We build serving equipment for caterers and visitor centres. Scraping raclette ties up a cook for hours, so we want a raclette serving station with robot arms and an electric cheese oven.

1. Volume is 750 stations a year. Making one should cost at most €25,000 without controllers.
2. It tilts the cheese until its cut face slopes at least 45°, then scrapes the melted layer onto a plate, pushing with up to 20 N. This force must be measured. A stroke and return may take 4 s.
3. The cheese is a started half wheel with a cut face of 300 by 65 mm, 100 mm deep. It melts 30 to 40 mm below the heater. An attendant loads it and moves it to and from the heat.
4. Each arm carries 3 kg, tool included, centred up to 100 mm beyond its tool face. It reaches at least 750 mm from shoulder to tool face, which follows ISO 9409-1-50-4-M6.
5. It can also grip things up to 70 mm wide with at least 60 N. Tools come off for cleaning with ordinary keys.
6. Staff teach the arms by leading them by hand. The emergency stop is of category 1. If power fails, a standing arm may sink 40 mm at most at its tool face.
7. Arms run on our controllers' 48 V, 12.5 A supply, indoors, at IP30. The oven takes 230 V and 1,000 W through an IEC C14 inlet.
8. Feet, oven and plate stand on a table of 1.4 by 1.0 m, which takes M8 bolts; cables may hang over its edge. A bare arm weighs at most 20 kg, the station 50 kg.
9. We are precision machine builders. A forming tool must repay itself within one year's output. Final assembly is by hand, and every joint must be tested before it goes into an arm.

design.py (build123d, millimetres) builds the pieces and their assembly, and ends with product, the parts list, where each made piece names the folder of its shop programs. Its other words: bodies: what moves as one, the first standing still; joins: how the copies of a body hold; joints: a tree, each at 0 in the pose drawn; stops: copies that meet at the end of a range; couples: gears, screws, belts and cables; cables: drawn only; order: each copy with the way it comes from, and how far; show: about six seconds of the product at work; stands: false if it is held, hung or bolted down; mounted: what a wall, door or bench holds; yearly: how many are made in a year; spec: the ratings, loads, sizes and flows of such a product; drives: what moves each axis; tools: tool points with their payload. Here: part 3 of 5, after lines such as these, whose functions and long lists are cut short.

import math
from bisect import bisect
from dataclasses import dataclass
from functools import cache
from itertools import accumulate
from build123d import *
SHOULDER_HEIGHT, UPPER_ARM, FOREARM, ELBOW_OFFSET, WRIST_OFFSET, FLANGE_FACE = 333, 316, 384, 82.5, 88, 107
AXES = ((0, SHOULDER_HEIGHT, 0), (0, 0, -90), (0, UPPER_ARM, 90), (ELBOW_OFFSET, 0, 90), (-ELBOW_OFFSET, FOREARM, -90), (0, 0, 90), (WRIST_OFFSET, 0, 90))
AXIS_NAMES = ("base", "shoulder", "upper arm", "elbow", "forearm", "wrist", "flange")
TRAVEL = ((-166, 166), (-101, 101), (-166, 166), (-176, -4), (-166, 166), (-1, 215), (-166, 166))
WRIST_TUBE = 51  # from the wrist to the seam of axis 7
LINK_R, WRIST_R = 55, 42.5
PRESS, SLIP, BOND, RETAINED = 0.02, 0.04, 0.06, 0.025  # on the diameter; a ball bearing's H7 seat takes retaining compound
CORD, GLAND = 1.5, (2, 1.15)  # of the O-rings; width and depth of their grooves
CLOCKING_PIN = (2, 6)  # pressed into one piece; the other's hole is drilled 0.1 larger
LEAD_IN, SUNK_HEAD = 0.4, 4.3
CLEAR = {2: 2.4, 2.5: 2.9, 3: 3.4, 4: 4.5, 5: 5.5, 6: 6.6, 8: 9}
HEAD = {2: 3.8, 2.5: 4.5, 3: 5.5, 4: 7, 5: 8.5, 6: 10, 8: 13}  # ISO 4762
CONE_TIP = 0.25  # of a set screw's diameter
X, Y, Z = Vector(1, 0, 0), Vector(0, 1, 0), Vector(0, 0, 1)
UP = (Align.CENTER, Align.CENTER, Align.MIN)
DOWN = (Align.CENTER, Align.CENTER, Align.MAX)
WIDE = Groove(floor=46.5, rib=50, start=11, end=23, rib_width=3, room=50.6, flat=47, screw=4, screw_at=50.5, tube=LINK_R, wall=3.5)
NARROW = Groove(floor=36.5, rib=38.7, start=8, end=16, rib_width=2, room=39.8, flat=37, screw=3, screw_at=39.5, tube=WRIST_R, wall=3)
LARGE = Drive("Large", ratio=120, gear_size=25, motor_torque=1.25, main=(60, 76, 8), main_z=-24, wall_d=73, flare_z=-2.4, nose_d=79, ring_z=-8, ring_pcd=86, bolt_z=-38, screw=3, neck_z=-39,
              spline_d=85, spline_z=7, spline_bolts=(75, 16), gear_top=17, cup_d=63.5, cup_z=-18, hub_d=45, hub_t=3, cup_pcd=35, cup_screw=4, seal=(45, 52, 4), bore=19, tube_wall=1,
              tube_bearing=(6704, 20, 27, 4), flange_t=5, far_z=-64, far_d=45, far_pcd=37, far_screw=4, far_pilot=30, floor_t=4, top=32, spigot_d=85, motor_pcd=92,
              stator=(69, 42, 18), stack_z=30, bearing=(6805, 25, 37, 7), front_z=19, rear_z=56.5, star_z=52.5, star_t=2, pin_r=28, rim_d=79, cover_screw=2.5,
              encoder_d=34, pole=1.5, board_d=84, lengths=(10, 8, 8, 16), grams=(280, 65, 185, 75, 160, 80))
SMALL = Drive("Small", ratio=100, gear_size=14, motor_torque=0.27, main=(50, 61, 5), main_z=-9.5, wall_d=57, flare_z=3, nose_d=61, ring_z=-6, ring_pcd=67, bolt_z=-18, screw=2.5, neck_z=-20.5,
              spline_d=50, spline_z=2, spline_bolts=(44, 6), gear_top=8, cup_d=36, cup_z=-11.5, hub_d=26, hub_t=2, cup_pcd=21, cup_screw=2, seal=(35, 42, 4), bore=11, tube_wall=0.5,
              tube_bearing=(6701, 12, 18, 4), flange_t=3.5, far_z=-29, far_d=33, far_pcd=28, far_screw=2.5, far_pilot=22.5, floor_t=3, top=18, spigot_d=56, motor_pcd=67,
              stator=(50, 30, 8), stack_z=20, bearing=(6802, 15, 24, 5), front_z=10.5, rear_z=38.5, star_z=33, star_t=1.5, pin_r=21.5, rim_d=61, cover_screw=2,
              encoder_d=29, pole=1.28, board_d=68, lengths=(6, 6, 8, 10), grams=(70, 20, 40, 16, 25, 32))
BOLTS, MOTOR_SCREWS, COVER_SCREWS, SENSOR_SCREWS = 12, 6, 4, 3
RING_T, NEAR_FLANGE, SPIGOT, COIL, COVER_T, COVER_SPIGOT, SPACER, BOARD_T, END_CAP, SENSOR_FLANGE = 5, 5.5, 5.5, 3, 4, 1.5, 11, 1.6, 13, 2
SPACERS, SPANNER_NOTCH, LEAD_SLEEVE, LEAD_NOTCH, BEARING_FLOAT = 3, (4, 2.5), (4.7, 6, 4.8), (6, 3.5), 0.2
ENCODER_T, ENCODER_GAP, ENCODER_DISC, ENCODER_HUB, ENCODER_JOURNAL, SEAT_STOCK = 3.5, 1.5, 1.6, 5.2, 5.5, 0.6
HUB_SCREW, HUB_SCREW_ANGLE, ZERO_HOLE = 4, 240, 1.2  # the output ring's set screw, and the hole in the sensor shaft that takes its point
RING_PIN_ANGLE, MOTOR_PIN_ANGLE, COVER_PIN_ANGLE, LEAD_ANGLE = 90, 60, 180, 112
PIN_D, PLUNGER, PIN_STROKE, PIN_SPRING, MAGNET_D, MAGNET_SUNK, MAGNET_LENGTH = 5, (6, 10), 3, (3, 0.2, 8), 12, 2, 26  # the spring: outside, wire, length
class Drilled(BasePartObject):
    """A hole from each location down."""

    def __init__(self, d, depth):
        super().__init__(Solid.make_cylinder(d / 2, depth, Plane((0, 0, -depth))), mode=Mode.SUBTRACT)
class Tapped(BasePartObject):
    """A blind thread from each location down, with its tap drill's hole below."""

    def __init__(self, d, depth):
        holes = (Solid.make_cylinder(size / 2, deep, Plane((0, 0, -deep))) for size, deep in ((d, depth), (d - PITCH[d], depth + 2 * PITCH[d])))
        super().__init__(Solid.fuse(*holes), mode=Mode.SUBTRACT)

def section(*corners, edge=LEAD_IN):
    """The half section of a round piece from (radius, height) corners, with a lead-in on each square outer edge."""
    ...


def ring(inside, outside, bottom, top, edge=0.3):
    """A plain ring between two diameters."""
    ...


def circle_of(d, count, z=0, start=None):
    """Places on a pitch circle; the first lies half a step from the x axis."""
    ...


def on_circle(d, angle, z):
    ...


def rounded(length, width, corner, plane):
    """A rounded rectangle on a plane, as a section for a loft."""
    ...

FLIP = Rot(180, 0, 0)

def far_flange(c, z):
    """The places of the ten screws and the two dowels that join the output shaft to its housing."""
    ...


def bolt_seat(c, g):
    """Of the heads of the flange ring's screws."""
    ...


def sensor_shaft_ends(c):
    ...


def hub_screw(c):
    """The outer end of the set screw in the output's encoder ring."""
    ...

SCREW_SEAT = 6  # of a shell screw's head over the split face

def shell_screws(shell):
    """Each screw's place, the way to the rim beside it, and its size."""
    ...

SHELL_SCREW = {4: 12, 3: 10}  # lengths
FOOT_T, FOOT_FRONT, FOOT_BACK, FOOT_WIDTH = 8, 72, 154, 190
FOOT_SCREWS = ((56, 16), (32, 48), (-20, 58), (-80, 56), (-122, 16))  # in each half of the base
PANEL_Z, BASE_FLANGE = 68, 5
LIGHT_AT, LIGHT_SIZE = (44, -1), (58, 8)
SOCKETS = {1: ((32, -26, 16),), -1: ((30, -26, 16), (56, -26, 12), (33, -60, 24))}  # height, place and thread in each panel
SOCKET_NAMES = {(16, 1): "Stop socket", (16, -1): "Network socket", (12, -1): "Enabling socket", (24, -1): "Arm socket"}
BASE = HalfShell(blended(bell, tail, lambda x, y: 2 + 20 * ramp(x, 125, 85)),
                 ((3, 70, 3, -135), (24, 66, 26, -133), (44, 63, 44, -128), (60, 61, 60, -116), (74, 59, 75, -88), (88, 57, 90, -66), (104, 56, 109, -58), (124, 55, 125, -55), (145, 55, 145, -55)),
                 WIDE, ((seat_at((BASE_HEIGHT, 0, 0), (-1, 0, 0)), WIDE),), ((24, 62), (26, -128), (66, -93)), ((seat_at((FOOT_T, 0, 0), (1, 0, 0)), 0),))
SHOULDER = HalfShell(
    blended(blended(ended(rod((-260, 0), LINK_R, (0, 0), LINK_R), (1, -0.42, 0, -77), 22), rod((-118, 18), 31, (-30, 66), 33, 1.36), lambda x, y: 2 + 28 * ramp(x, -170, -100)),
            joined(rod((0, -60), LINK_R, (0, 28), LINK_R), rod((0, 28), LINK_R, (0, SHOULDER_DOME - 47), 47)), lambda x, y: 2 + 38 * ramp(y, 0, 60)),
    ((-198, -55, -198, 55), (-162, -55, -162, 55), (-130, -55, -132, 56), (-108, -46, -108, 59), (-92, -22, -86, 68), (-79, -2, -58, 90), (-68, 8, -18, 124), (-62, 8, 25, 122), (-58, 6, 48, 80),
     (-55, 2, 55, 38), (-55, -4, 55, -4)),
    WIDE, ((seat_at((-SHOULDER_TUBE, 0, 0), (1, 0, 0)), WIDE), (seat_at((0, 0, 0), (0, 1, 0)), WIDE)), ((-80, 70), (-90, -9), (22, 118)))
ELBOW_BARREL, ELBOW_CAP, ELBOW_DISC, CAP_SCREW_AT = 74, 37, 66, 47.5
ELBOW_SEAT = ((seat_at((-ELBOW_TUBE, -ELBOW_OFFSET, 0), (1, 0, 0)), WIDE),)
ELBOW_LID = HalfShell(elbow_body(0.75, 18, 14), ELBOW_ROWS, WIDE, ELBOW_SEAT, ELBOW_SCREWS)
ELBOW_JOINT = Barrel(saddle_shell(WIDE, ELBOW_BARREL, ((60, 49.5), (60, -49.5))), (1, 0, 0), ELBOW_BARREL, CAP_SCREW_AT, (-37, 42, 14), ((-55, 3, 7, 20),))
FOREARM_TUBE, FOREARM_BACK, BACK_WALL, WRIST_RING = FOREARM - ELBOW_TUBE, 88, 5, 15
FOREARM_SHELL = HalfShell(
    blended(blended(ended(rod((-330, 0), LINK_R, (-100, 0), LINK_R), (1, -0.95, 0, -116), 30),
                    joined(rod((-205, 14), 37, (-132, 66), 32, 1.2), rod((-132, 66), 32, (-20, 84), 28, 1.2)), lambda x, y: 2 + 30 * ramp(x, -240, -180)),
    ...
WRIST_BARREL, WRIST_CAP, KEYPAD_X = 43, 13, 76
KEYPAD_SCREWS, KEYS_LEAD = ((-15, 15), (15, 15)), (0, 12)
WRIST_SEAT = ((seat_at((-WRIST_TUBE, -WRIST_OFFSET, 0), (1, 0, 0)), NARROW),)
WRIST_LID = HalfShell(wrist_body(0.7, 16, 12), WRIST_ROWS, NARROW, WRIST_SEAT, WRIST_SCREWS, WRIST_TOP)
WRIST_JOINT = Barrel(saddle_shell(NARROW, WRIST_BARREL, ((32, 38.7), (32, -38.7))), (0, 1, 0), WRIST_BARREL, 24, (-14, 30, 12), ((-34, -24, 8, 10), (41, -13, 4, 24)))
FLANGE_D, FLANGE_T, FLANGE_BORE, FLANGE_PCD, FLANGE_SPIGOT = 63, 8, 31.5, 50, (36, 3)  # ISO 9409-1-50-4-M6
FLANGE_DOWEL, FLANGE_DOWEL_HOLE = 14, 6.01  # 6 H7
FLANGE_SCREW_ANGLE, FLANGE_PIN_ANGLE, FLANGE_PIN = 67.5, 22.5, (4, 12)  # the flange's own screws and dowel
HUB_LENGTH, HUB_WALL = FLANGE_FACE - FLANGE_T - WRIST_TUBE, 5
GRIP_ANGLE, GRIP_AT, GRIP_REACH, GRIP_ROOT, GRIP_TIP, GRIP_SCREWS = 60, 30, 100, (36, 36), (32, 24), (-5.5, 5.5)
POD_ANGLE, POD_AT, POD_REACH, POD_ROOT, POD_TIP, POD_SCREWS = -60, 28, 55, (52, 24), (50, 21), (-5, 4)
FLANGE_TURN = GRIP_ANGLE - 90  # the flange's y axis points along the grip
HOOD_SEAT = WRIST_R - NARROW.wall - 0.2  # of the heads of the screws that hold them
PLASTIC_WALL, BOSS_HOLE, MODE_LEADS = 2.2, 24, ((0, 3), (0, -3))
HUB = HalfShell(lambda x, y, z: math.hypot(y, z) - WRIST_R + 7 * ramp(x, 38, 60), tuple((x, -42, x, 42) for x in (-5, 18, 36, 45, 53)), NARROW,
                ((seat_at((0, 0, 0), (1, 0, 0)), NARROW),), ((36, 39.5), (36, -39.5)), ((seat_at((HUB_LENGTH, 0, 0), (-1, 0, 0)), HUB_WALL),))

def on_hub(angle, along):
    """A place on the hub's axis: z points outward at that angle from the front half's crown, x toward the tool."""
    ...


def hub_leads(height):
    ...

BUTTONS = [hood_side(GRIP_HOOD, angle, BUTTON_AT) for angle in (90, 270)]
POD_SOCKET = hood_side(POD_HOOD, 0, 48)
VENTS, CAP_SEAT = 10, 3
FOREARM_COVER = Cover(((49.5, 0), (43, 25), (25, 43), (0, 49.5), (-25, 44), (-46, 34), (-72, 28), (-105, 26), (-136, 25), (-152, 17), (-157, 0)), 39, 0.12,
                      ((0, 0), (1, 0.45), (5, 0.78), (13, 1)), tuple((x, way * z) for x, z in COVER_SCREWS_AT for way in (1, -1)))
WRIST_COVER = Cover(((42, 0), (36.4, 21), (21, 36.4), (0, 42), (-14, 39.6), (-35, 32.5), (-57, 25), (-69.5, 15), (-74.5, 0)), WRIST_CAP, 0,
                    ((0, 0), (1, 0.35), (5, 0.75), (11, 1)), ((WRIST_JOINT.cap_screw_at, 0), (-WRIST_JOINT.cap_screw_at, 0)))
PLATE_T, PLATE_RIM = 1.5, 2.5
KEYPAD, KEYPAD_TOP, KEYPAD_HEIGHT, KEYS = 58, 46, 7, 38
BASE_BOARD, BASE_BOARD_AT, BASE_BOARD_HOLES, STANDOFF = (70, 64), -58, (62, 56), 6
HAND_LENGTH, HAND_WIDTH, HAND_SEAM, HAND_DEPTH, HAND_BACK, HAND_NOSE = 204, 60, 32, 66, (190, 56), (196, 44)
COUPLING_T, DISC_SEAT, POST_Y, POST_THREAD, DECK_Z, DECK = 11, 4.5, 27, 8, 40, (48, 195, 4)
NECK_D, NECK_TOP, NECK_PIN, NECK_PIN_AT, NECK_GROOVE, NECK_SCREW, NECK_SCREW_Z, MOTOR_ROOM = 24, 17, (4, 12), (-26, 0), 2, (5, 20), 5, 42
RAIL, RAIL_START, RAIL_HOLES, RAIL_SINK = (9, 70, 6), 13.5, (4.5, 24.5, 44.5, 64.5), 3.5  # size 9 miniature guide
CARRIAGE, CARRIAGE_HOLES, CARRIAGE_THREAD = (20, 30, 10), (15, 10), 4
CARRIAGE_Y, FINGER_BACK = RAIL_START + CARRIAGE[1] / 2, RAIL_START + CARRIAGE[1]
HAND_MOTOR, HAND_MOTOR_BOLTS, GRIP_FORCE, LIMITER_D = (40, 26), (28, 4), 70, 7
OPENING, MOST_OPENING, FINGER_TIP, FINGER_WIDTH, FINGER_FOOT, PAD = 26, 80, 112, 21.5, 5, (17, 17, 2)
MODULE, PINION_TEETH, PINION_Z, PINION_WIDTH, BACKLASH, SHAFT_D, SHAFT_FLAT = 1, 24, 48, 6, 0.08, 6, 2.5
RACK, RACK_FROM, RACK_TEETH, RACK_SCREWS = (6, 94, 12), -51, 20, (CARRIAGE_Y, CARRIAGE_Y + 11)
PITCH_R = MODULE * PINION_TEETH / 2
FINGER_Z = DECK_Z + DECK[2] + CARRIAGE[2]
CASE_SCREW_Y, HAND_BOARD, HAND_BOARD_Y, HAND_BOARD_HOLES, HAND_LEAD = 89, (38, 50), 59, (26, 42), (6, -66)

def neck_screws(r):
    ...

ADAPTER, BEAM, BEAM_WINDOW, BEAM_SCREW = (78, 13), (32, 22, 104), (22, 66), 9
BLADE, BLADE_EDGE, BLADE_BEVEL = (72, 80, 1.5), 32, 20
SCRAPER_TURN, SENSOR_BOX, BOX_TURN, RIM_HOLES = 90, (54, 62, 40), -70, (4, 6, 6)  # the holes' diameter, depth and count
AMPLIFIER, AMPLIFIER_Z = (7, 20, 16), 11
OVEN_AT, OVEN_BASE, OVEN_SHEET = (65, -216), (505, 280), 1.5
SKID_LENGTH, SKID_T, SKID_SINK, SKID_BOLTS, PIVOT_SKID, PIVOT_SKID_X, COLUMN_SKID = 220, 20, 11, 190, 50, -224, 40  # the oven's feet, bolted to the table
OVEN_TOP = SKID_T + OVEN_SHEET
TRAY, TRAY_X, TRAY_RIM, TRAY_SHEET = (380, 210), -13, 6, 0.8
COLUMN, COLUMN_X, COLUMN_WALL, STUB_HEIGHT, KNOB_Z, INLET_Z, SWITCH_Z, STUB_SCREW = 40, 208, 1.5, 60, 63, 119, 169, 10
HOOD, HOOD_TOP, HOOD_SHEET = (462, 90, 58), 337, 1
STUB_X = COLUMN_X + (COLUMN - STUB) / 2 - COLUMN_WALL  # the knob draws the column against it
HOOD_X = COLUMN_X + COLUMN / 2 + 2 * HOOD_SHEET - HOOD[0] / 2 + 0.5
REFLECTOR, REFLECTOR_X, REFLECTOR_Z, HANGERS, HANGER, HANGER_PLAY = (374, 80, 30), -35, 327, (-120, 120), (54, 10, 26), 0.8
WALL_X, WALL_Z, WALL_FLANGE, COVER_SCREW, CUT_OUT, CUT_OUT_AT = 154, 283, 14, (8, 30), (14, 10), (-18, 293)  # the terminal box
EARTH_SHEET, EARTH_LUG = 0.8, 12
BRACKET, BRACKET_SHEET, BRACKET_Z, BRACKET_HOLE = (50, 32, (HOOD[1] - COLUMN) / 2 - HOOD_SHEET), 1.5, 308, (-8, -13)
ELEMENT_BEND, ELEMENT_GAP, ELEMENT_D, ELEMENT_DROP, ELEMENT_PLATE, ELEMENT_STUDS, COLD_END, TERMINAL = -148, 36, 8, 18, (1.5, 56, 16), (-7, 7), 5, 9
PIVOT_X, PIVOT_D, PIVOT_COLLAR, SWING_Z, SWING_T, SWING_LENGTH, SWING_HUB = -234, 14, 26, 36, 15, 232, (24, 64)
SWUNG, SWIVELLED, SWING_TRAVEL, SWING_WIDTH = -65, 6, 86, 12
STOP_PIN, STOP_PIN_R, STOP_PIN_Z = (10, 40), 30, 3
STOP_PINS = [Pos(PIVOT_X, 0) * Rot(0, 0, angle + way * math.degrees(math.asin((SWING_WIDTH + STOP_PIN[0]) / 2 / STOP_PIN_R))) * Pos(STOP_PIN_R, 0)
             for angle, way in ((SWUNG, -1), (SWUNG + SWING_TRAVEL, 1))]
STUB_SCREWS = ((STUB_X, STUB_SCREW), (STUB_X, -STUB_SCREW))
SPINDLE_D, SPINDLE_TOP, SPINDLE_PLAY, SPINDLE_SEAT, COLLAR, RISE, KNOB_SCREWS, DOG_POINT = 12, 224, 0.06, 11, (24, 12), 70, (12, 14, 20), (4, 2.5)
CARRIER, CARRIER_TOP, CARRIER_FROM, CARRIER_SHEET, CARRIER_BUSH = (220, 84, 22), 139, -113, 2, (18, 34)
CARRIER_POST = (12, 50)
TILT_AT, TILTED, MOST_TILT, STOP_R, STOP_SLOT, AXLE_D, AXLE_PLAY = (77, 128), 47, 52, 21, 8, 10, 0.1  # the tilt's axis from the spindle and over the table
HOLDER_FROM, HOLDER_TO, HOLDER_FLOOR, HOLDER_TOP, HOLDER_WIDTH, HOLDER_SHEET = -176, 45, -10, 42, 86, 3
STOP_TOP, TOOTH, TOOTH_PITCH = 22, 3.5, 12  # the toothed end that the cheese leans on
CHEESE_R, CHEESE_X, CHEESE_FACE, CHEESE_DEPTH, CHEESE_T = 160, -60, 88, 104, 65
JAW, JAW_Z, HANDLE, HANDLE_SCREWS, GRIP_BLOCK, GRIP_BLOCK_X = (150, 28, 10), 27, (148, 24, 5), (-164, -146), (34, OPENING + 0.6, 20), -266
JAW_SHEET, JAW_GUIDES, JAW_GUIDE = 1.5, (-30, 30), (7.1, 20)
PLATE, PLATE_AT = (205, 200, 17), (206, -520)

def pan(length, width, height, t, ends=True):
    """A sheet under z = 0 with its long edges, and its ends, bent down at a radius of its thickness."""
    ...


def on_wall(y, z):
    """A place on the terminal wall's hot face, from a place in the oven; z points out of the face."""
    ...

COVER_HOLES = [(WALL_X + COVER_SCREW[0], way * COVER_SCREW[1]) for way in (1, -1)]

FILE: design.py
def make_spindle():
    top, seat = SPINDLE_TOP - SWING_Z, (SPINDLE_SEAT + 1.5 * PRESS) / 2
    with BuildPart() as part:
        revolve(section((0, 0), (seat, 0), (seat, SWING_T), (SPINDLE_D / 2, SWING_T), (SPINDLE_D / 2, top), (0, top)), Axis.Z)
    return part.part


def make_set_collar():
    """Sets the carrier's height, and so the melting gap."""
    with BuildPart() as part:
        add(ring(SPINDLE_D + SPINDLE_PLAY, COLLAR[0], 0, COLLAR[1]))
        with Locations(Pos(COLLAR[0] / 2, 0, COLLAR[1] / 2) * Rot(0, 90, 0)):
            Drilled(5, 7)
    return part.part


def make_carrier_bush():
    with BuildPart() as part:
        revolve(section(((SPINDLE_D + SPINDLE_PLAY) / 2, 1), (7.9, 1), (7.9, -CARRIER_SHEET), (CARRIER_BUSH[0] / 2 + 2, -CARRIER_SHEET), (CARRIER_BUSH[0] / 2 + 2, -6), (CARRIER_BUSH[0] / 2, -6),
                        (CARRIER_BUSH[0] / 2, -CARRIER_BUSH[1]), ((SPINDLE_D + SPINDLE_PLAY) / 2, -CARRIER_BUSH[1])), Axis.Z)
    return part.part


def make_carrier():
    """x = 0 is the spindle and z = 0 its top."""
    axis_z = TILT_AT[1] - CARRIER_TOP
    with BuildPart() as part:
        with Locations((CARRIER_FROM + CARRIER[0] / 2, 0)):
            add(pan(*CARRIER, CARRIER_SHEET, ends=False))
        Drilled(16, CARRIER_SHEET)
        with BuildSketch():
            with Locations(*((x, 0) for x in (-88, -68, -48, 42, 62, 82))):
                SlotOverall(44, 4, rotation=90)
        extrude(amount=-CARRIER_SHEET, mode=Mode.SUBTRACT)
        with Locations(Pos(TILT_AT[0], -CARRIER[1] / 2, axis_z) * Rot(90, 0, 0)):
            Drilled(AXLE_D + AXLE_PLAY, CARRIER[1])
        with Locations(Pos(TILT_AT[0] + STOP_R, -CARRIER[1] / 2, axis_z) * Rot(90, 0, 0)):
            Drilled(4.1, CARRIER_SHEET)
    return part.part


def make_carrier_post():
    with BuildPart() as part:
        Box(CARRIER_POST[0], *CARRIER_POST, align=UP)
    return part.part


# The holder's own frame lies on the tilt's axis, at the carrier's front flange.
HOLDER_GAP = 1
HOLDER_Y = -HOLDER_GAP - HOLDER_WIDTH / 2
CHEESE_Y = -HOLDER_GAP - HOLDER_SHEET - CHEESE_T / 2
CHEESE_Z = CHEESE_FACE - CHEESE_DEPTH + CHEESE_R
WINDOW = 2 * math.sqrt(CHEESE_R ** 2 - (CHEESE_Z - HOLDER_FLOOR) ** 2)


JAW_AT = Pos(CHEESE_X, CHEESE_Y - CHEESE_T / 2 + TOOTH - JAW[2], JAW_Z) * Rot(90, 0, 0)
AXLE_FLOAT, AXLE_SPIGOT, CLINCH_SHANK = 1, 8, 8.7  # the float takes the bends' tolerance and the carrier's two coats of powder
AXLE_LENGTH = HOLDER_GAP + CARRIER[1] + AXLE_FLOAT


def make_axle():
    """z = 0 is the holder's wall, into which its spigot is welded."""
    spigot, journal = AXLE_SPIGOT / 2 - 0.1, AXLE_D / 2
    with BuildPart() as part:
        revolve(section((0, -HOLDER_SHEET), (spigot, -HOLDER_SHEET), (spigot, 0), (journal, 0), (journal, AXLE_LENGTH), (0, AXLE_LENGTH), edge=0.3), Axis.Z)
        with Locations((0, 0, AXLE_LENGTH)):
            Tapped(6, 12)
    return part.part


def make_thrust_washer():
    return ring(AXLE_D + 0.2, 18, 0, HOLDER_GAP, edge=0)


def tooth_gaps(length, tips):
    """The face to cut away for a row of teeth along x, whose tips lie at y = tips and point to +y."""
    count = math.ceil(length / TOOTH_PITCH)
    corners = [((k - count / 2) * TOOTH_PITCH + x, tips - deep) for k in range(count + 1) for x, deep in ((-TOOTH, TOOTH), (-0.4, 0), (0.4, 0), (TOOTH, TOOTH))]
    return Face(Wire.make_polygon([*corners, (corners[-1][0], tips + 40), (corners[0][0], tips + 40)]))


@cache
def make_holder():
    floor, slack = HOLDER_FLOOR - HOLDER_SHEET, math.degrees((STOP_SLOT - HEAD[4] - 0.1) / 2 / STOP_R)
    with BuildPart() as part:
        with Locations(Pos((HOLDER_FROM + HOLDER_TO) / 2 - 10, HOLDER_Y, floor) * FLIP):
            add(pan(HOLDER_TO - HOLDER_FROM + 20, HOLDER_WIDTH, HOLDER_TOP - floor, HOLDER_SHEET))
        split(bisect_by=Plane.YZ.offset(HOLDER_FROM))
        extrude(Plane((HOLDER_TO, HOLDER_Y, 0), x_dir=Y, z_dir=X) * tooth_gaps(HOLDER_WIDTH - TOOTH_PITCH, STOP_TOP + TOOTH), HOLDER_SHEET, dir=-X, mode=Mode.SUBTRACT)
        with Locations((CHEESE_X, CHEESE_Y + 1, floor)):  # the cheese's belly hangs through
            Box(WINDOW, CHEESE_T + 2 * HOLDER_SHEET, 24, align=UP, mode=Mode.SUBTRACT)
        with Locations(Pos(0, -HOLDER_GAP - HOLDER_SHEET, 0) * Rot(90, 0, 0)):
            Drilled(AXLE_SPIGOT, HOLDER_SHEET)
        with BuildSketch(Plane.XZ):  # the stop screw's head runs free in this slot, and meets only its ends
            SlotArc(Edge.make_circle(STOP_R, start_angle=slack, end_angle=MOST_TILT - slack), STOP_SLOT)
        extrude(amount=HOLDER_GAP + HOLDER_SHEET, mode=Mode.SUBTRACT)
        for x, d in ((0, CLINCH_SHANK), *((x, JAW_GUIDE[0] + 0.4) for x in JAW_GUIDES)):
            with Locations(Pos(CHEESE_X + x, -HOLDER_GAP - HOLDER_WIDTH, JAW_Z) * Rot(90, 0, 0)):
                Drilled(d, HOLDER_SHEET)
        with Locations(*((x, CHEESE_Y, HOLDER_FLOOR) for x in HANDLE_SCREWS)):
            Drilled(CLEAR[5], HOLDER_SHEET)
    return part.part


@cache
def make_jaw():
    """A channel whose toothed edges bite into the rind. Its back is z = 0, and two guides keep it in the holder."""
    with BuildPart() as part:
        add(pan(*JAW, JAW_SHEET, ends=False))
        extrude(Plane((0, 0, 0), x_dir=X, z_dir=Y) * tooth_gaps(JAW[0] - TOOTH_PITCH, JAW[2]), JAW[1], both=True, mode=Mode.SUBTRACT)
        Drilled(DOG_POINT[0] + 0.3, JAW_SHEET)
        with Locations(*((x, 0) for x in JAW_GUIDES)):
            Drilled(JAW_GUIDE[0], JAW_SHEET)
    return part.part


def make_jaw_guide():
    return ring(4, JAW_GUIDE[0], 0, JAW_GUIDE[1], edge=0)


def make_handle():
    """x is the holder's."""
    with BuildPart() as part:
        with BuildSketch():
            with Locations((HANDLE_SCREWS[1] + 10, 0)):
                RectangleRounded(*HANDLE[:2], 4, align=(Align.MAX, Align.CENTER))
        extrude(amount=-HANDLE[2])
        with Locations(*((x, 0) for x in (*HANDLE_SCREWS, GRIP_BLOCK_X))):
            Drilled(5, HANDLE[2])
    return part.part


def make_grip_block():
    with BuildPart() as part:
        Box(*GRIP_BLOCK, align=UP)
        with Locations((0, 0, GRIP_BLOCK[2])):
            Drilled(CLEAR[5], GRIP_BLOCK[2])
    return part.part


def make_knob(d, length, size, dog_point=False):
    """A knob on a screw whose thread ends at z = 0."""
    with BuildPart() as part:
        Cylinder(d / 2, length, align=UP)
        if dog_point:
            Cylinder(DOG_POINT[0] / 2, DOG_POINT[1], align=DOWN)
        with Locations((0, 0, length)):
            Cylinder(d, 6, align=UP)
        with BuildSketch(Plane.XY.offset(length + 6)):
            Circle(size / 2)
            with PolarLocations(0.62 * size, 7):
                Circle(0.18 * size, mode=Mode.SUBTRACT)
        extrude(amount=0.35 * size)
    return part.part


def make_cheese():
    """With the dents that the holder's and the jaw's teeth leave."""
    with BuildPart() as part:
        with BuildSketch(Plane.XZ):
            with Locations((CHEESE_X, CHEESE_Z)):
                Circle(CHEESE_R)
            split(bisect_by=Plane.ZX.offset(CHEESE_FACE), keep=Keep.BOTTOM)
        extrude(amount=CHEESE_T / 2, both=True)
        fillet(part.edges(), 4)
        add([Pos(0, -CHEESE_Y) * teeth for teeth in (make_holder(), JAW_AT * make_jaw())], mode=Mode.SUBTRACT)
    return part.part


def make_plate():
    with BuildPart() as part:
        for z, less, mode in ((0, 0, Mode.ADD), (4, 10, Mode.SUBTRACT)):
            loft([rounded(PLATE[0] - shrink - less, PLATE[1] - shrink - less, 12, Plane.XY.offset(height)) for shrink, height in ((70, z), (0, PLATE[2]))], ruled=True, mode=mode)
    return part.part


# ---------------------------------------------------------------- standard parts
def make_screw(d, length):
    """ISO 4762"""
    with BuildPart() as part:
        Cylinder(d / 2, length, align=DOWN)
        Cylinder(HEAD[d] / 2, d, align=UP)
        with BuildSketch(Plane.XY.offset(d)):
            RegularPolygon(0.4 * d, 6, major_radius=False)
        extrude(amount=-0.55 * d, mode=Mode.SUBTRACT)
    return part.part


def make_sunk_screw(d, length):
    """ISO 10642"""
    with BuildPart() as part:
        revolve(section((0, -length), (d / 2, -length), (d / 2, -0.62 * d), (1.12 * d, 0), (0, 0), edge=0), Axis.Z)
    return part.part


def make_tapping_screw(d, length):
    with BuildPart() as part:
        revolve(section((0, -length), (0.1 * d, -length), (d / 2, 0.8 * d - length), (d / 2, 0), (0.95 * d, 0), (0.95 * d, 0.48 * d), (0.62 * d, 0.83 * d), (0, 0.83 * d), edge=0), Axis.Z)
    return part.part


def make_set_screw(d, length):
    """ISO 4027, with a cone point."""
    with BuildPart() as part:
        revolve(section((0, 0), (0, -length), (CONE_TIP * d / 2, -length), (d / 2, (1 - CONE_TIP) * d / 2 - length), (d / 2, 0), edge=0), Axis.Z)
        with BuildSketch():
            RegularPolygon(0.23 * d, 6, major_radius=False)
        extrude(amount=-0.4 * d, mode=Mode.SUBTRACT)
    return part.part


def make_o_ring(bore):
    with BuildPart() as part:
        Torus((bore + CORD) / 2, CORD / 2)
    return part.part


def make_dowel(d, length):
    with BuildPart() as part:
        revolve(section((0, 0), (d / 2, 0), (d / 2, length), (0, length), edge=0.3), Axis.Z)
    return part.part


def make_nut():
    """ISO 4032 M4"""
    with BuildPart() as part:
        with BuildSketch():
            RegularPolygon(3.5, 6, major_radius=False)
            Circle(2, mode=Mode.SUBTRACT)
        extrude(amount=3.2)
    return part.part


def make_clinch_nut():
    """M6"""
    with BuildPart() as part:
        revolve(section((3, -0.9), (CLINCH_SHANK / 2, -0.9), (CLINCH_SHANK / 2, 0), (5.5, 0), (5.5, 4), (3, 4), edge=0), Axis.Z)
    return part.part


def make_washer(bore, outside, t):
    """ISO 7089"""
    return ring(bore, outside, 0, t, edge=0)


# ---------------------------------------------------------------- where everything stands
BASES = {"left": (-478, 8, -129), "right": (493, 56, -121)}  # x, y and heading
POSE = {"left": (83, 13.8, -33.4, -119.3, 87.5, 99, -84.6), "right": (35.8, 30.9, -34, -114.2, -98.6, 132.7, 99.1)}


def link_frames(side, pose=None):
    """The frames of the base and of links 1 to 7, each with z along its axis."""
    x, y, heading = BASES[side]
    frames = [Pos(x, y) * Rot(0, 0, heading)]
    for (across, along, twist), angle in zip(AXES, pose or POSE[side]):
        frames.append(frames[-1] * Rot(twist, 0, 0) * Pos(across, 0, along) * Rot(0, 0, angle))
    return frames


def laid(x_dir, z_dir, origin=(0, 0, 0)):
    return Plane(origin, x_dir=x_dir, z_dir=z_dir).location


# each link's shell in the link's frame
SHELL_IN_LINK = (laid(Z, Y), laid(Z, X), laid(Y, X), laid(Z, Y, (ELBOW_OFFSET, 0, 0)), laid(-Y, Z), laid(Z, -X), laid(Y, Z), Rot(0, 0, 45 - GRIP_ANGLE) * laid(Z, X, (0, 0, WRIST_TUBE)))
FLANGE_IN_HUB = on_hub(FLANGE_TURN, HUB_LENGTH + FLANGE_T) * laid(Z, X)


# ---------------------------------------------------------------- putting it together
PLACES, BODIES, JOINS, JOINTS, COUPLES, DRIVES, CABLES = {}, {"frame": []}, [], [], [], [], []


def xyz(vector):
    return [round(v, 4) for v in vector]


def heading(place, way=Z):
    return xyz(Plane(place).from_local_coords(way) - place.position)


class Group:
    """What is built aside. It notes where each copy stands, the body that carries it and the way it comes in, which is given in its own frame."""

    def __init__(self, name):
        self.name, self.steps = name, []

    def put_all(self, piece, body, places, way=Z, travel=60):
        names = []
        for place in places:
            PLACES.setdefault(piece, []).append(place)
            names.append(f"{piece}-{len(PLACES[piece])}")
        BODIES.setdefault(body, []).extend(names)
        self.steps.append({"put": names, "from": heading(places[0], way), "travel": travel})
        return names

    def put(self, piece, body, place, way=Z, travel=60):
        return self.put_all(piece, body, [place], way, travel)[0]

    def screw(self, size, length, body, places, well=2):
        return self.put_all(f"Screw M{size:g}x{length}", body, places, travel=length + well)

    def dowel(self, size, length, body, places, into, way=Z):
        join("press", into, *self.put_all(f"Dowel {size:g}x{length}", body, places, way, length + 2))

    def unit(self, fixed, moving, way=Z, travel=60):
        """The two parts of a bought unit, each as piece, body and place."""
        names = [self.put(*fixed, way, travel), self.put(*moving)]
        self.steps[-2]["put"] += self.steps.pop()["put"]
        return names

    def take(self, group, place, way=Z, travel=100):
        self.steps += [{"group": group.name, "steps": group.steps}, {"put": [f"@{group.name}"], "from": heading(place, way), "travel": travel}]


def join(how, first, *others):
    JOINS.extend([other, first, how] for other in others)


def joint(name, kind, on, moves, place, axis=Z, **more):
    JOINTS.append({"name": name, "type": kind, "on": on, "moves": moves, "at": xyz(place.position), "axis": heading(place, axis), **more})


def each(place, places, turn=Location()):
    return [place * other * turn for other in places]


def motor_module(c, name, case, rotor, at):
    """Gives the group, the stator, the rotor and the wave generator."""
    size, top = c.name, c.cover_z + COVER_T
    motor, spindle, lid = Group(f"{name} motor"), Group(f"{name} rotor"), Group(f"{name} motor cover")

    def bearing(z, way):
        return spindle.unit((f"{size} bearing outer ring", case, at * Pos(0, 0, z)), (f"{size} bearing inner ring", rotor, at * Pos(0, 0, z)), way)
    housing = motor.put(f"{size} motor housing", case, at)
    motor.dowel(*CLOCKING_PIN, case, [at * on_circle(c.motor_pcd, MOTOR_PIN_ANGLE, c.top + c.screw) * FLIP], housing)
    motor.put(f"O-ring {c.spigot_d - 2 * CORD:g}x{CORD}", case, at * Pos(0, 0, c.gland_z), -Z, 20)
    stator = motor.put(f"{size} stator", case, at)
    lead = motor.put("Lead sleeve", case, at * Rot(0, 0, LEAD_ANGLE) * Pos(c.stator[0] / 2 + 0.15, 0, c.lead_z) * Rot(0, 90, 0), travel=20)
    shaft = spindle.put(f"{size} motor shaft", rotor, at)
    magnets = spindle.put(f"{size} rotor", rotor, at)
    sleeve = spindle.put(f"{size} star sleeve", rotor, at)
    star = spindle.put(f"{size} brake star", rotor, at * Pos(0, 0, c.star_z))
    front, rear = bearing(c.front_z, -Z), bearing(c.rear_z, Z)
    motor.take(spindle, at, travel=80)
    cover = lid.put(f"{size} motor cover", case, at)
    lid.dowel(*CLOCKING_PIN, case, [at * on_circle(c.cover_pcd, COVER_PIN_ANGLE, top) * FLIP], cover)
    rods = lid.put_all("Spacer rod", case, each(at, circle_of(2 * c.pin_r, SPACERS, top)))
    pin = lid.put("Brake pin", case, at * Pos(c.pin_r, 0, c.cover_z - COVER_SPIGOT))
    lid.put("Brake spring", case, at * Pos(c.pin_r, 0, top - MAGNET_SUNK + PIN_STROKE + PLUNGER[1]))
    magnet = lid.put("Brake magnet", case, at * Pos(c.pin_r, 0, top - MAGNET_SUNK))
    motor.take(lid, at, travel=50)
    motor.screw(c.cover_screw, 8, case, each(at, circle_of(c.cover_pcd, COVER_SCREWS, top)))
    encoder = motor.put(f"{size} motor encoder ring", rotor, at * Pos(0, 0, c.board_z - ENCODER_GAP - ENCODER_T))
    generator = motor.put(f"{size} wave generator", rotor, at, -Z)
    join("press", generator, motor.put(f"{size} tube seal", rotor, at * Pos(0, 0, c.generator_z) * FLIP, travel=10))
    join("press", cover, *rods)
    join("glue", cover, rear[0], magnet)
    join("press", shaft, front[1], rear[1], generator)
    join("glue", housing, front[0], stator, lead)
    join("glue", shaft, magnets, sleeve, encoder)
    join("glue", sleeve, star)
    join("magnet", magnet, pin)  # held clear, as it is under power; without, the spring drives it PIN_STROKE down between the star's arms
    return motor, stator, magnets, generator


def cartridge(name, kind, case, out, at, at_out):
    """A joint's cartridge, whose two halves stand at two places. Gives the group, the motor and the gear.
    Its screws are of class 12.9; they and the threaded ring are set with thread locker, which also seals the holes that open into the grease."""
    (housings, c, g), rotor = kind, f"{name} rotor"
    size, whole, clamp, output, sensor, reader = c.name, *(Group(f"{name} {what}") for what in ("cartridge", "flange ring", "output shaft", "sensor shaft", "output encoder"))
    gear_housing = whole.put(f"{housings} gear housing", case, at)
    seal = whole.put(f"{size} shaft seal", case, at * Pos(0, 0, c.seal_z), Z if c.cup_d > c.seal[1] else -Z)
    clamp.dowel(*CLOCKING_PIN, out, [at_out * on_circle(c.ring_pcd, RING_PIN_ANGLE, c.ring_z - 2.5)], clamp.put(f"{size} flange ring", out, at_out), -Z)
    whole.take(clamp, at, -Z, 60)
    main = whole.unit((f"{size} main bearing inner ring", case, at), (f"{size} main bearing outer ring", out, at_out), -Z)
    whole.put(f"{size} threaded ring", case, at, -Z)
    whole.put(f"{housings} output housing", out, at_out, -Z, 70)
    whole.screw(c.screw, RING_SCREW[bolt_seat(c, g)], out, each(at_out, circle_of(c.ring_pcd, BOLTS, bolt_seat(c, g)), FLIP))
    whole.put(f"{size} toothed ring", case, at)
    whole.screw(c.screw, c.lengths[3], case, each(at, circle_of(*c.spline_bolts, c.gear_top)))
    shaft, (far_screws, far_dowels) = output.put(f"{size} output shaft", out, at_out), far_flange(c, c.far_z - c.floor_t)
    output.dowel(c.far_screw, c.lengths[1], out, each(at_out, far_dowels, Pos(0, 0, 0.5)), shaft, -Z)
    gauge = output.put(f"{size} torque gauge", out, at_out, X)
    cup = output.put(f"{size} flex cup", out, at_out)
    output.put(f"{size} backing ring", out, at_out)
    output.screw(c.cup_screw, c.lengths[0], out, each(at_out, circle_of(c.cup_pcd, BOLTS, c.cup_z + 2 * c.hub_t)))
    whole.take(output, at, travel=110)
    whole.screw(c.far_screw, c.lengths[1], out, each(at_out, far_screws, FLIP))
    motor, stator, magnets, generator = motor_module(c, name, case, rotor, at)
    whole.take(motor, at)
    whole.screw(c.screw, c.lengths[2], case, each(at, circle_of(c.motor_pcd, MOTOR_SCREWS, c.top + c.screw)))
    whole.put(f"{size} joint board", case, at * Pos(0, 0, c.board_z))
    zero = at * Rot(0, 0, HUB_SCREW_ANGLE)
    flange = sensor.put(f"{size} sensor flange", out, at_out)
    tube = sensor.put(f"{size} sensor shaft", out, zero)
    bush = sensor.put(f"{size} cable bush", out, at_out * Pos(0, 0, sensor_shaft_ends(c)[0]), -Z)
    sensor.put(f"O-ring {c.tube_d}x{CORD}", out, at_out * Pos(0, 0, c.far_z - 2 + GLAND[0] / 2), travel=160)
    whole.take(sensor, at, -Z, 170)
    whole.screw(2, 6, out, each(at_out, circle_of(c.sensor_pcd, SENSOR_SCREWS, c.far_z - 2 - SENSOR_FLANGE), FLIP))
    encoder, journal = reader.put(f"{size} output encoder ring", out, zero * Pos(0, 0, c.encoder_z)), zero * Pos(0, 0, c.encoder_z + ENCODER_JOURNAL)
    steady = reader.unit((f"{size} tube bearing outer ring", case, journal), (f"{size} tube bearing inner ring", out, journal))
    whole.take(reader, at, travel=30)
    whole.put("Set screw M2x4", out, zero * Pos(0, 0, c.encoder_z) * hub_screw(c), travel=40)
    cap = whole.put(f"{size} end cap", case, at * Pos(0, 0, c.cap_z) * FLIP, -Z)
    whole.screw(2.5, 20, case, each(at, circle_of(2 * c.pin_r, SPACERS, c.cap_z)))
    join("press", gear_housing, main[0], seal)
    join("press", encoder, steady[1])
    join("glue", cap, steady[0])
    join("glue", shaft, gauge)
    join("glue", tube, flange, bush)
    return whole, [stator, magnets], [generator, cup]


BIG, MIDDLE, LITTLE = ("Large", LARGE, WIDE), ("Forearm", SMALL, WIDE), ("Small", SMALL, NARROW)
RING_SCREW = {bolt_seat(c, g): length for (_, c, g), length in ((BIG, 35), (MIDDLE, 25), (LITTLE, 16))}
ELBOW_BORE, WRIST_BORE = (barrel.half(1) * barrel.saddle.seats[0][0].location for barrel in (ELBOW_JOINT, WRIST_JOINT))
SHOULDER_BORES, FOREARM_BORES = ([seat.location for seat, _ in shell.seats] for shell in (SHOULDER, FOREARM_SHELL))

# each axis: its cartridge, the link and the seat that hold its motor's half, and those that hold its output
SEATS = ((BIG, 1, SHOULDER_BORES[0], 0, BASE.seats[0][0].location), (BIG, 1, SHOULDER_BORES[1], 2, SHOULDER_BORES[1]), (BIG, 2, SHOULDER_BORES[0], 3, ELBOW_SEAT[0][0].location),
         (BIG, 3, ELBOW_BORE, 4, ELBOW_BORE), (MIDDLE, 4, ELBOW_SEAT[0][0].location, 5, FOREARM_BORES[0]), (LITTLE, 5, FOREARM_BORES[1], 6, WRIST_BORE),
         (LITTLE, 6, WRIST_SEAT[0][0].location, 7, HUB.seats[0][0].location))
RAISED = (0, 0, -30, 0, 150)  # axes 2 to 6 with the arm clear of the oven, where each axis has its whole range
RATINGS = {LARGE: {"rated": 87, "peak": 113, "speed": 150}, SMALL: {"rated": 12, "peak": 20, "speed": 180}}
CAP_ON_ELBOW, COVER_ON_FOREARM = Pos(0, 0, ELBOW_BARREL), laid(X, Y, (0, FOREARM_BACK, 0))
COVER_ON_WRIST, KEYPAD_ON_WRIST, FOOT_IN_BASE = laid(Y, Z, (0, 0, WRIST_BARREL)), laid(Y, X, (KEYPAD_X, -WRIST_OFFSET, 0)), SHELL_IN_LINK[0].inverse()


class Arm(Group):
    """One arm, from its base out. bodies and at hold each link's name and the place of its shell."""

    def __init__(self, side):
        super().__init__(f"{side} arm")
        frames = link_frames(side)
        self.side, self.bodies = side, ["frame", *(f"{side} link {k}" for k in range(1, 8))]
        self.at = [frame * shell for frame, shell in zip(frames, SHELL_IN_LINK)]
        self.flange, self.cartridges, self.seats = self.at[7] * FLANGE_IN_HUB, [], []
        self.raised = {f"{side} {name}": round(to - now, 1) for name, to, now in zip(AXIS_NAMES, (-90 - BASES[side][2], *RAISED), POSE[side])}
        for k, (kind, case, case_seat, out, out_seat) in enumerate(SEATS, 1):
            name, c, (low, high), angle = f"{side} {AXIS_NAMES[k - 1]}", kind[1], TRAVEL[k - 1], POSE[side][k - 1]
            self.seats.append((c, self.bodies[case], self.bodies[out], self.at[case] * case_seat, self.at[out] * out_seat * FLIP))
            group, motor, gear = cartridge(name, kind, *self.seats[-1][1:])
            self.cartridges.append(group)
            joint(name, "hinge", self.bodies[k - 1], self.bodies[k], frames[k], range=[round(low - angle, 1), round(high - angle, 1)],
                  after={other: to for other, to in self.raised.items() if other != name})
            joint(f"{name} rotor", "hinge", self.bodies[case], f"{name} rotor", frames[k])
            COUPLES.append({"follows": f"{name} rotor", "drive": name, "ratio": -c.ratio if out == k else c.ratio, "between": gear, "unit": True})
            DRIVES.append({"joint": name, "by": motor, **RATINGS[c], "brake": True})
        self.base()
        for link in (1, 2):
            self.split_link(link, "Shoulder", SHOULDER)
        self.elbow()
        self.split_link(5, "Forearm", FOREARM_SHELL)
        self.wrist()
        self.hub()
        self.covers()

    def shell_screws(self, link, shell, turn=Location(), place=Location(), group=None):
        for size in sorted({d for *_, d in shell_screws(shell)}):
            places = [self.at[link] * place * Pos(at) * turn * Pos(0, 0, SCREW_SEAT) for at, _, d in shell_screws(shell) if d == size]
            (group or self).screw(size, SHELL_SCREW[size], self.bodies[link], places, 50)

    def base(self):
        at, foot = self.at[0], Group(f"{self.side} foot")
        floor, halves = at * FOOT_IN_BASE, [self.put("Base right half", "frame", at)]
        self.take(self.cartridges[0], at, travel=110)
        halves.append(self.put("Base left half", "frame", at, travel=110))
        self.shell_screws(0, BASE)
        self.panel = {}
        for half, side in zip(halves, (-1, 1)):
            panel = [at * Pos(x, y, side * PANEL_Z) * Rot(0, 90 - 90 * side, 0) for x, y, *_ in (LIGHT_AT, *SOCKETS[side])]
            join("glue", half, self.put("Status light", "frame", panel[0]))
            self.panel[side] = panel[0]
            for place, (*_, d) in zip(panel[1:], SOCKETS[side]):
                self.put(SOCKET_NAMES[d, side], "frame", place)
                self.panel[SOCKET_NAMES[d, side]] = place
        self.foot = foot.put("Foot", "frame", floor)
        holes = each(floor * Pos(BASE_BOARD_AT, 0, FOOT_T), GridLocations(*BASE_BOARD_HOLES, 2, 2).locations)
        foot.put_all("Board spacer", "frame", holes)
        foot.put("Base board", "frame", floor * Pos(BASE_BOARD_AT, 0, FOOT_T + STANDOFF))
        foot.screw(3, 12, "frame", [hole * Pos(0, 0, STANDOFF + BOARD_T) for hole in holes])
        self.take(foot, floor, -Z, 50)
        self.screw(4, 8, "frame", [floor * Pos(x, way * y, SUNK_HEAD) * FLIP for x, y in FOOT_SCREWS for way in (1, -1)])

    def split_link(self, link, name, shell):
        """The back half goes under the last cartridge, takes the next one, and the front half closes over both."""
        at, body = self.at[link], self.bodies[link]
        self.put(f"{name} back shell", body, at, -Z, 110)
        self.take(self.cartridges[link], at, travel=110)
        front = self.put(f"{name} front shell", body, at)
        self.steps[-1] = {"put": [front], "path": [heading(at, Z * (LINK_R + 1)), heading(at, Y * 150)]}
        self.shell_screws(link, shell)

    def saddle(self, link, name, barrel):
        self.put(name, self.bodies[link], self.at[link] * barrel.half(1))
        self.shell_screws(link, barrel.saddle, place=barrel.half(1))

    def lid(self, link, name, form, group=None):
        (group or self).put(name, self.bodies[link], self.at[link], -Z, 90)
        self.shell_screws(link, form, FLIP, group=group)

    def elbow(self):
        self.put("Elbow shell", self.bodies[3], self.at[3], travel=110)
        self.take(self.cartridges[3], self.at[3], X, 110)
        self.saddle(3, "Elbow saddle", ELBOW_JOINT)
        self.put("Elbow shell", self.bodies[4], self.at[4], -X, 110)
        self.saddle(4, "Elbow saddle", ELBOW_JOINT)
        self.lid(3, "Elbow lid", ELBOW_LID)
        self.take(self.cartridges[4], self.at[4], -Z, 110)
        self.lid(4, "Elbow lid", ELBOW_LID)

    def wrist(self):
        at, body, wrist = self.at[6], self.bodies[6], Group(f"{self.side} wrist")
        join("clamp", self.last("Forearm front shell"), self.put("Wrist ring", self.bodies[5], self.at[5] * FOREARM_BORES[1] * Rot(0, 0, -90), -Z))
        join("glue", wrist.put("Wrist shell", body, at), wrist.put("Lead sleeve", body, at * KEYPAD_ON_WRIST * Pos(*KEYS_LEAD, -LEAD_SLEEVE[2]), travel=10))
        keypad = wrist.put("Keypad", body, at * KEYPAD_ON_WRIST)
        wrist.put_all("Tapping screw 2.2x8", body, [at * KEYPAD_ON_WRIST * Pos(*p, -NARROW.wall) * FLIP for p in KEYPAD_SCREWS], travel=10)
        join("glue", keypad, wrist.put("Keys", body, at * KEYPAD_ON_WRIST * Pos(0, 0, KEYPAD_HEIGHT)))
        wrist.take(self.cartridges[6], at, -Z)
        self.lid(6, "Wrist lid", WRIST_LID, wrist)
        self.take(wrist, at, -Y)
        self.saddle(6, "Wrist saddle", WRIST_JOINT)

    def hub(self):
        at, body, front, flange = self.at[7], self.bodies[7], Group(f"{self.side} hub front"), Group(f"{self.side} tool flange")
        half = front.put("Hub front half", body, at)
        for place in hub_leads(WRIST_R - LEAD_SLEEVE[2]):
            join("glue", half, front.put("Lead sleeve", body, at * place, travel=10))
        for name, place, screws in (("Grip", at * on_hub(GRIP_ANGLE, GRIP_AT), GRIP_SCREWS), ("Pod", at * on_hub(POD_ANGLE, POD_AT), POD_SCREWS)):
            front.put(name, body, place)
            front.put_all("Tapping screw 2.9x13", body, [place * Pos(x, 0, HOOD_SEAT) * FLIP for x in screws], travel=15)
        for name, place in zip(("Enabling button", "Grip button"), BUTTONS):
            join("glue", self.last("Grip"), front.put(name, body, at * on_hub(GRIP_ANGLE, GRIP_AT) * place))
        join("glue", self.last("Grip"), front.put("Mode button", body, at * on_hub(GRIP_ANGLE, GRIP_AT) * Pos(0, 0, GRIP_REACH)))
        self.tool_socket = at * on_hub(POD_ANGLE, POD_AT) * POD_SOCKET
        self.socket = front.put("Tool socket", body, self.tool_socket)
        join("glue", self.last("Pod"), self.socket)
        self.take(front, at)
        self.put("Hub back half", body, at, -Z)
        self.shell_screws(7, HUB, FLIP)
        self.tool_flange = flange.put("Tool flange", body, self.flange)
        flange.dowel(*FLANGE_PIN, body, [self.flange * on_circle(FLANGE_PCD, FLANGE_PIN_ANGLE, -0.5) * FLIP], self.tool_flange)
        self.take(flange, self.flange, travel=30)
        self.screw(4, 10, body, each(self.flange, circle_of(FLANGE_PCD, 4, -SUNK_HEAD, FLANGE_SCREW_ANGLE)))

    def covers(self):
        for link in (3, 4):
            body, at = self.bodies[link], self.at[link] * CAP_ON_ELBOW
            cap = self.put("Elbow cap", body, at)
            self.screw(3, 8, body, [at * Pos(way * CAP_SCREW_AT, 0, CAP_SEAT) for way in (1, -1)])
            join("glue", cap, self.put("Elbow disc", body, at * Pos(0, 0, ELBOW_CAP - 5)))
        for link, name, cover, place in ((5, "Forearm", FOREARM_COVER, COVER_ON_FOREARM), (6, "Wrist", WRIST_COVER, COVER_ON_WRIST)):
            body, at = self.bodies[link], self.at[link] * place
            cap = self.put(f"{name} cover", body, at)
            self.screw(3, 8, body, [at * Pos(*p, CAP_SEAT) for p in cover.screws])
            join("glue", cap, self.put(f"{name} plate", body, at * cover.plate))

    @staticmethod
    def last(piece):
        return f"{piece}-{len(PLACES[piece])}"

    def tool(self, group):
        """Screws a tool's disc to the flange."""
        self.take(group, self.flange, travel=30)
        self.screw(6, 12, self.bodies[7], each(self.flange, circle_of(FLANGE_PCD, 4, DISC_SEAT)))

    def plug_in(self, name):
        """A tool's plug is pushed in, and locked by its own sleeve"""
        join("press", self.socket, self.put(name, self.bodies[7], self.tool_socket))

    def disc(self, name):
        group = Group(name.lower())
        disc = group.put(name, self.bodies[7], self.flange)
        join("press", disc, group.put("Dowel 6x14", self.bodies[7], self.flange * Pos(FLANGE_PCD / 2, 0, -FLANGE_DOWEL / 2), -Z))
        return group


def fit_hand(arm):
    at, body, hand, works = arm.flange, arm.bodies[7], Group("hand"), Group("hand's works")
    hand.dowel(*NECK_PIN, body, [at * Pos(*NECK_PIN_AT, NECK_TOP - 0.5) * FLIP], hand.put("Hand neck", body, at))
    hand.put("Hand back", body, at * Pos(0, 0, HAND_SEAM) * FLIP, -Z)
    hand.put_all("Limiter", body, each(at, circle_of(2 * POST_Y, 2, NECK_TOP)))
    hand.put_all("Hand post", body, each(at, circle_of(2 * POST_Y, 2, NECK_TOP + PLASTIC_WALL)))
    deck, top, turned = at * Pos(0, 0, DECK_Z), at * Pos(0, 0, DECK_Z + DECK[2]), Rot(0, 0, math.degrees(OPENING / 2 / PITCH_R))
    works.put("Hand deck", body, deck)
    motor = works.unit(("Hand motor", body, deck), ("Hand motor shaft", "pinion", deck * turned), -Z)
    works.screw(2.5, 8, body, each(top, circle_of(*HAND_MOTOR_BOLTS)))
    pinion = works.put("Pinion", "pinion", at * Pos(0, 0, PINION_Z) * turned)
    join("glue", motor[1], pinion)
    board = deck * Pos(0, -HAND_BOARD_Y, -STANDOFF) * FLIP
    holes = each(board, GridLocations(*HAND_BOARD_HOLES, 2, 2).locations)
    works.put_all("Board spacer", body, [hole * FLIP for hole in holes], -Z)
    works.put("Hand board", body, board)
    works.screw(3, 12, body, [hole * Pos(0, 0, BOARD_T) for hole in holes])
    hand.take(works, at)
    hand.put_all("Sunk screw M5x12", body, each(top, circle_of(2 * POST_Y, 2)), travel=14)
    joint("pinion", "hinge", body, "pinion", at, range=[math.degrees(-OPENING / 2 / PITCH_R), math.degrees((MOST_OPENING - OPENING) / 2 / PITCH_R)], after=arm.raised)
    DRIVES.append({"joint": "pinion", "by": motor, "rated": 2 * GRIP_FORCE * PITCH_R / 1000, "peak": 4 * GRIP_FORCE * PITCH_R / 1000, "speed": 240, "brake": False})
    for name, turn in (("near finger", Rot(0, 0, 0)), ("far finger", Rot(0, 0, 180))):
        face, rail, finger = at * turn * Pos(0, OPENING / 2), top * turn * Pos(0, RAIL_START), Group(name)
        _, carriage = hand.unit(("Finger rail", body, rail), ("Finger carriage", name, top * turn * Pos(0, OPENING / 2 + CARRIAGE_Y)))
        for holes, aside in ((RAIL_HOLES[:2], 20), (RAIL_HOLES[2:], -10)):  # the carriage is slid off the holes
            hand.screw(3, 6, body, [rail * Pos(0, y, RAIL[2] - RAIL_SINK) for y in holes])
            hand.steps[-1]["aside"] = {carriage: heading(rail, Y * aside)}
        join("glue", finger.put("Finger", name, face), finger.put("Finger pad", name, face * Pos(0, 0, FINGER_TIP), -Y))
        rack = finger.put("Rack", name, face * Pos(PITCH_R, 0, PINION_Z), X)
        finger.screw(2.5, 12, name, [face * Pos(PITCH_R - MODULE + RACK[0], y, FINGER_Z + FINGER_FOOT / 2) * Rot(0, 90, 0) for y in RACK_SCREWS])
        hand.take(finger, at)
        hand.screw(3, 8, name, each(face * Pos(0, CARRIAGE_Y, FINGER_Z + FINGER_FOOT), GridLocations(*CARRIAGE_HOLES, 2, 2).locations))
        joint(name, "slide", body, name, face, Y, range=[-OPENING / 2, (MOST_OPENING - OPENING) / 2], after=arm.raised)
        COUPLES.append({"follows": name, "drive": "pinion", "ratio": math.radians(PITCH_R), "between": [rack, pinion]})
    hand.put("Hand nose", body, at * Pos(0, 0, HAND_SEAM), travel=90)
    hand.screw(3, 6, body, each(top, circle_of(2 * CASE_SCREW_Y, 2, 3)))
    arm.tool(arm.disc("Hand coupling"))
    arm.take(hand, at, travel=30)
    for place in neck_screws((NECK_D - SLIP) / 2 - NECK_GROOVE + 0.5 + NECK_SCREW[1]):
        arm.put("Set screw M5x20", body, at * place, travel=22)
    arm.plug_in("Hand plug")


def fit_scraper(arm):
    body, scraper = arm.bodies[7], arm.disc("Scraper adapter")
    at = arm.flange * Rot(0, 0, SCRAPER_TURN)
    root = at * Pos(0, 0, ADAPTER[1])
    beam = scraper.put("Scraper beam", body, root)
    scraper.screw(5, 20, body, each(at, circle_of(2 * BEAM_SCREW, 2, 2, 0), FLIP))
    join("glue", beam, scraper.put("Beam gauge", body, root * Pos(BEAM[0] / 2, 0, BEAM[2] / 2), X))
    join("glue", beam, scraper.put("Gauge amplifier", body, root * Pos(BEAM[0] / 2, 0, AMPLIFIER_Z), X))
    arm.tool(scraper)
    arm.plug_in("Scraper plug")
    arm.put("Blade", body, root * Pos(0, 0, BEAM[2]))
    arm.screw(5, 10, body, each(root, circle_of(2 * BEAM_SCREW, 2, BEAM[2] + BLADE[2], 0)))
    box = arm.put("Sensor box", arm.bodies[6], arm.at[6] * BOX_ON_WRIST)
    join("glue", arm.last("Wrist plate"), box)


BOX_ON_WRIST = COVER_ON_WRIST * WRIST_COVER.plate * Pos(0, 0, PLATE_T) * Rot(0, 0, BOX_TURN)
OVEN = Pos(*OVEN_AT)
SWING = OVEN * Pos(PIVOT_X, 0, SWING_Z) * Rot(0, 0, SWUNG)
SPINDLE = SWING * Pos(SWING_LENGTH, 0, -SWING_Z) * Rot(0, 0, SWIVELLED - SWUNG)
HOLDER = SPINDLE * Pos(TILT_AT[0], -CARRIER[1] / 2, TILT_AT[1]) * Rot(0, TILTED, 0)
HEATER, COLUMN_AT = OVEN * Pos(REFLECTOR_X, 0, REFLECTOR_Z), OVEN * Pos(COLUMN_X, 0)
HOOD_EARTH = COLUMN_AT * laid(Z, -X, (-BRACKET[1] / 2, HOOD[1] / 2 - HOOD_SHEET + BRACKET_HOLE[1], BRACKET_Z + BRACKET_HOLE[0]))
WALL = OVEN * laid(Z, -X, (WALL_X, 0, (WALL_Z + HOOD_TOP - HOOD_SHEET) / 2))
*ELEMENT_SEATS, CUT_OUT_SEAT = (WALL * on_wall(*at) * Pos(0, 0, -HOOD_SHEET) * Rot(0, 180, 0) for at in (*((y, REFLECTOR_Z - ELEMENT_DROP) for y in ELEMENT_STUDS), CUT_OUT_AT))
TO_FRONT, TO_RIGHT = Rot(90, 0, 0), Rot(0, 90, 0)


def oven_frame():
    oven, hood, heater = Group("oven"), Group("hood"), Group("heater")
    top, under = OVEN * Pos(0, 0, OVEN_TOP), OVEN * Pos(0, 0, OVEN_TOP - OVEN_SHEET)
    skid = oven.put("Pivot skid", "frame", under)
    oven.put("Column skid", "frame", under)
    base = oven.put("Oven base", "frame", top)
    join("weld", base, oven.put("Column collar", "frame", top * Pos(COLUMN_X, 0)))
    oven.put("Column stub", "frame", top * Pos(STUB_X, 0))
    oven.put("Pivot", "frame", top * Pos(PIVOT_X, 0))
    for size, places in ((8, [(PIVOT_X, 0)]), (6, STUB_SCREWS)):
        oven.screw(size, 20, "frame", [OVEN * Pos(*p, SKID_SINK) * FLIP for p in places], SKID_SINK)
    join("press", skid, *oven.put_all("Dowel 10x40", "frame", each(OVEN * Pos(0, 0, STOP_PIN_Z), STOP_PINS)))
    join("rests", base, oven.put("Drip tray", "frame", top * Pos(TRAY_X, 0) * FLIP, -Z))
    column = hood.put("Column", "frame", top * Pos(COLUMN_X, 0))
    brackets = [hood.put("Hood bracket", "frame", COLUMN_AT * laid(Z, Y * way, (0, way * (HOOD[1] / 2 - HOOD_SHEET), BRACKET_Z))) for way in (1, -1)]
    join("weld", column, *brackets)  # fillet welds; the hood is spot welded to the brackets and the terminal wall
    join("weld", hood.put("Hood", "frame", OVEN * Pos(HOOD_X, 0, HOOD_TOP)), *brackets, hood.put("Terminal wall", "frame", WALL, -X))

    def from_below(name, place, aside):
        """Into the hood from underneath, and then along its own axis."""
        hood.put(name, "frame", place)
        hood.steps[-1] = {"put": hood.steps[-1]["put"], "path": [heading(place, Z * aside), xyz(-Z * 70)]}
    for k, name in enumerate(("Lock washer", "Earth lug", "Earth stud")):
        from_below(name, HOOD_EARTH * Pos(0, 0, k * EARTH_SHEET), 10)
    from_below("Nut M4", HOOD_EARTH * Pos(0, 0, -BRACKET_SHEET) * FLIP, 8)
    hood.put("Grommet", "frame", COLUMN_AT * laid(Z, -X, (-COLUMN / 2, 0, REFLECTOR_Z - ELEMENT_DROP)), travel=20)
    hood.put_all("Hood spacer", "frame", [HEATER * Pos(x, 0) for x in HANGERS], -Z)
    hood.put("Reflector", "frame", HEATER, -Z)
    heater.put("Heating element", "frame", HEATER)
    for x in HANGERS[::-1]:
        heater.put("Element hanger", "frame", HEATER * Pos(x, 0, -HOOD_SHEET), -X, x - ELEMENT_BEND + 40)
    hood.take(heater, HEATER)
    hood.steps[-1] = {"put": hood.steps[-1]["put"], "path": [xyz(-X * (COLD_END + TERMINAL + 1)), xyz(-Z * 70)]}
    hood.screw(4, 20, "frame", [HEATER * Pos(x, 0, HOOD_TOP - REFLECTOR_Z) for x in HANGERS])
    hood.put_all("Nut M4", "frame", [HEATER * Pos(x, 0, -2 * HOOD_SHEET) * FLIP for x in HANGERS])
    for seat in ELEMENT_SEATS:  # the washers' teeth bite through the paint, and earth the element
        for k, name in enumerate(("Lock washer", "Nut M4")):
            from_below(name, seat * Pos(0, 0, k * EARTH_SHEET), 16)
    from_below("Cut-out", CUT_OUT_SEAT, 20)
    from_below("Nut M4", WALL * on_wall(*CUT_OUT_AT), 8)
    hood.put("Terminal cover", "frame", OVEN * Pos(0, 0, WALL_Z - HOOD_SHEET), -Z)
    hood.put_all("Tapping screw 2.9x6.5", "frame", [OVEN * Pos(*at, WALL_Z - HOOD_SHEET) * FLIP for at in COVER_HOLES], travel=10)
    join("snap", column, *(hood.put(name, "frame", COLUMN_AT * Pos(COLUMN / 2, 0, z) * TO_RIGHT) for name, z in (("Mains inlet", INLET_Z), ("Mains switch", SWITCH_Z))))
    oven.take(hood, OVEN, travel=330)
    oven.put("Column knob", "frame", COLUMN_AT * Pos(COLUMN / 2 - KNOB_SCREWS[0], 0, KNOB_Z) * TO_RIGHT)
    return oven
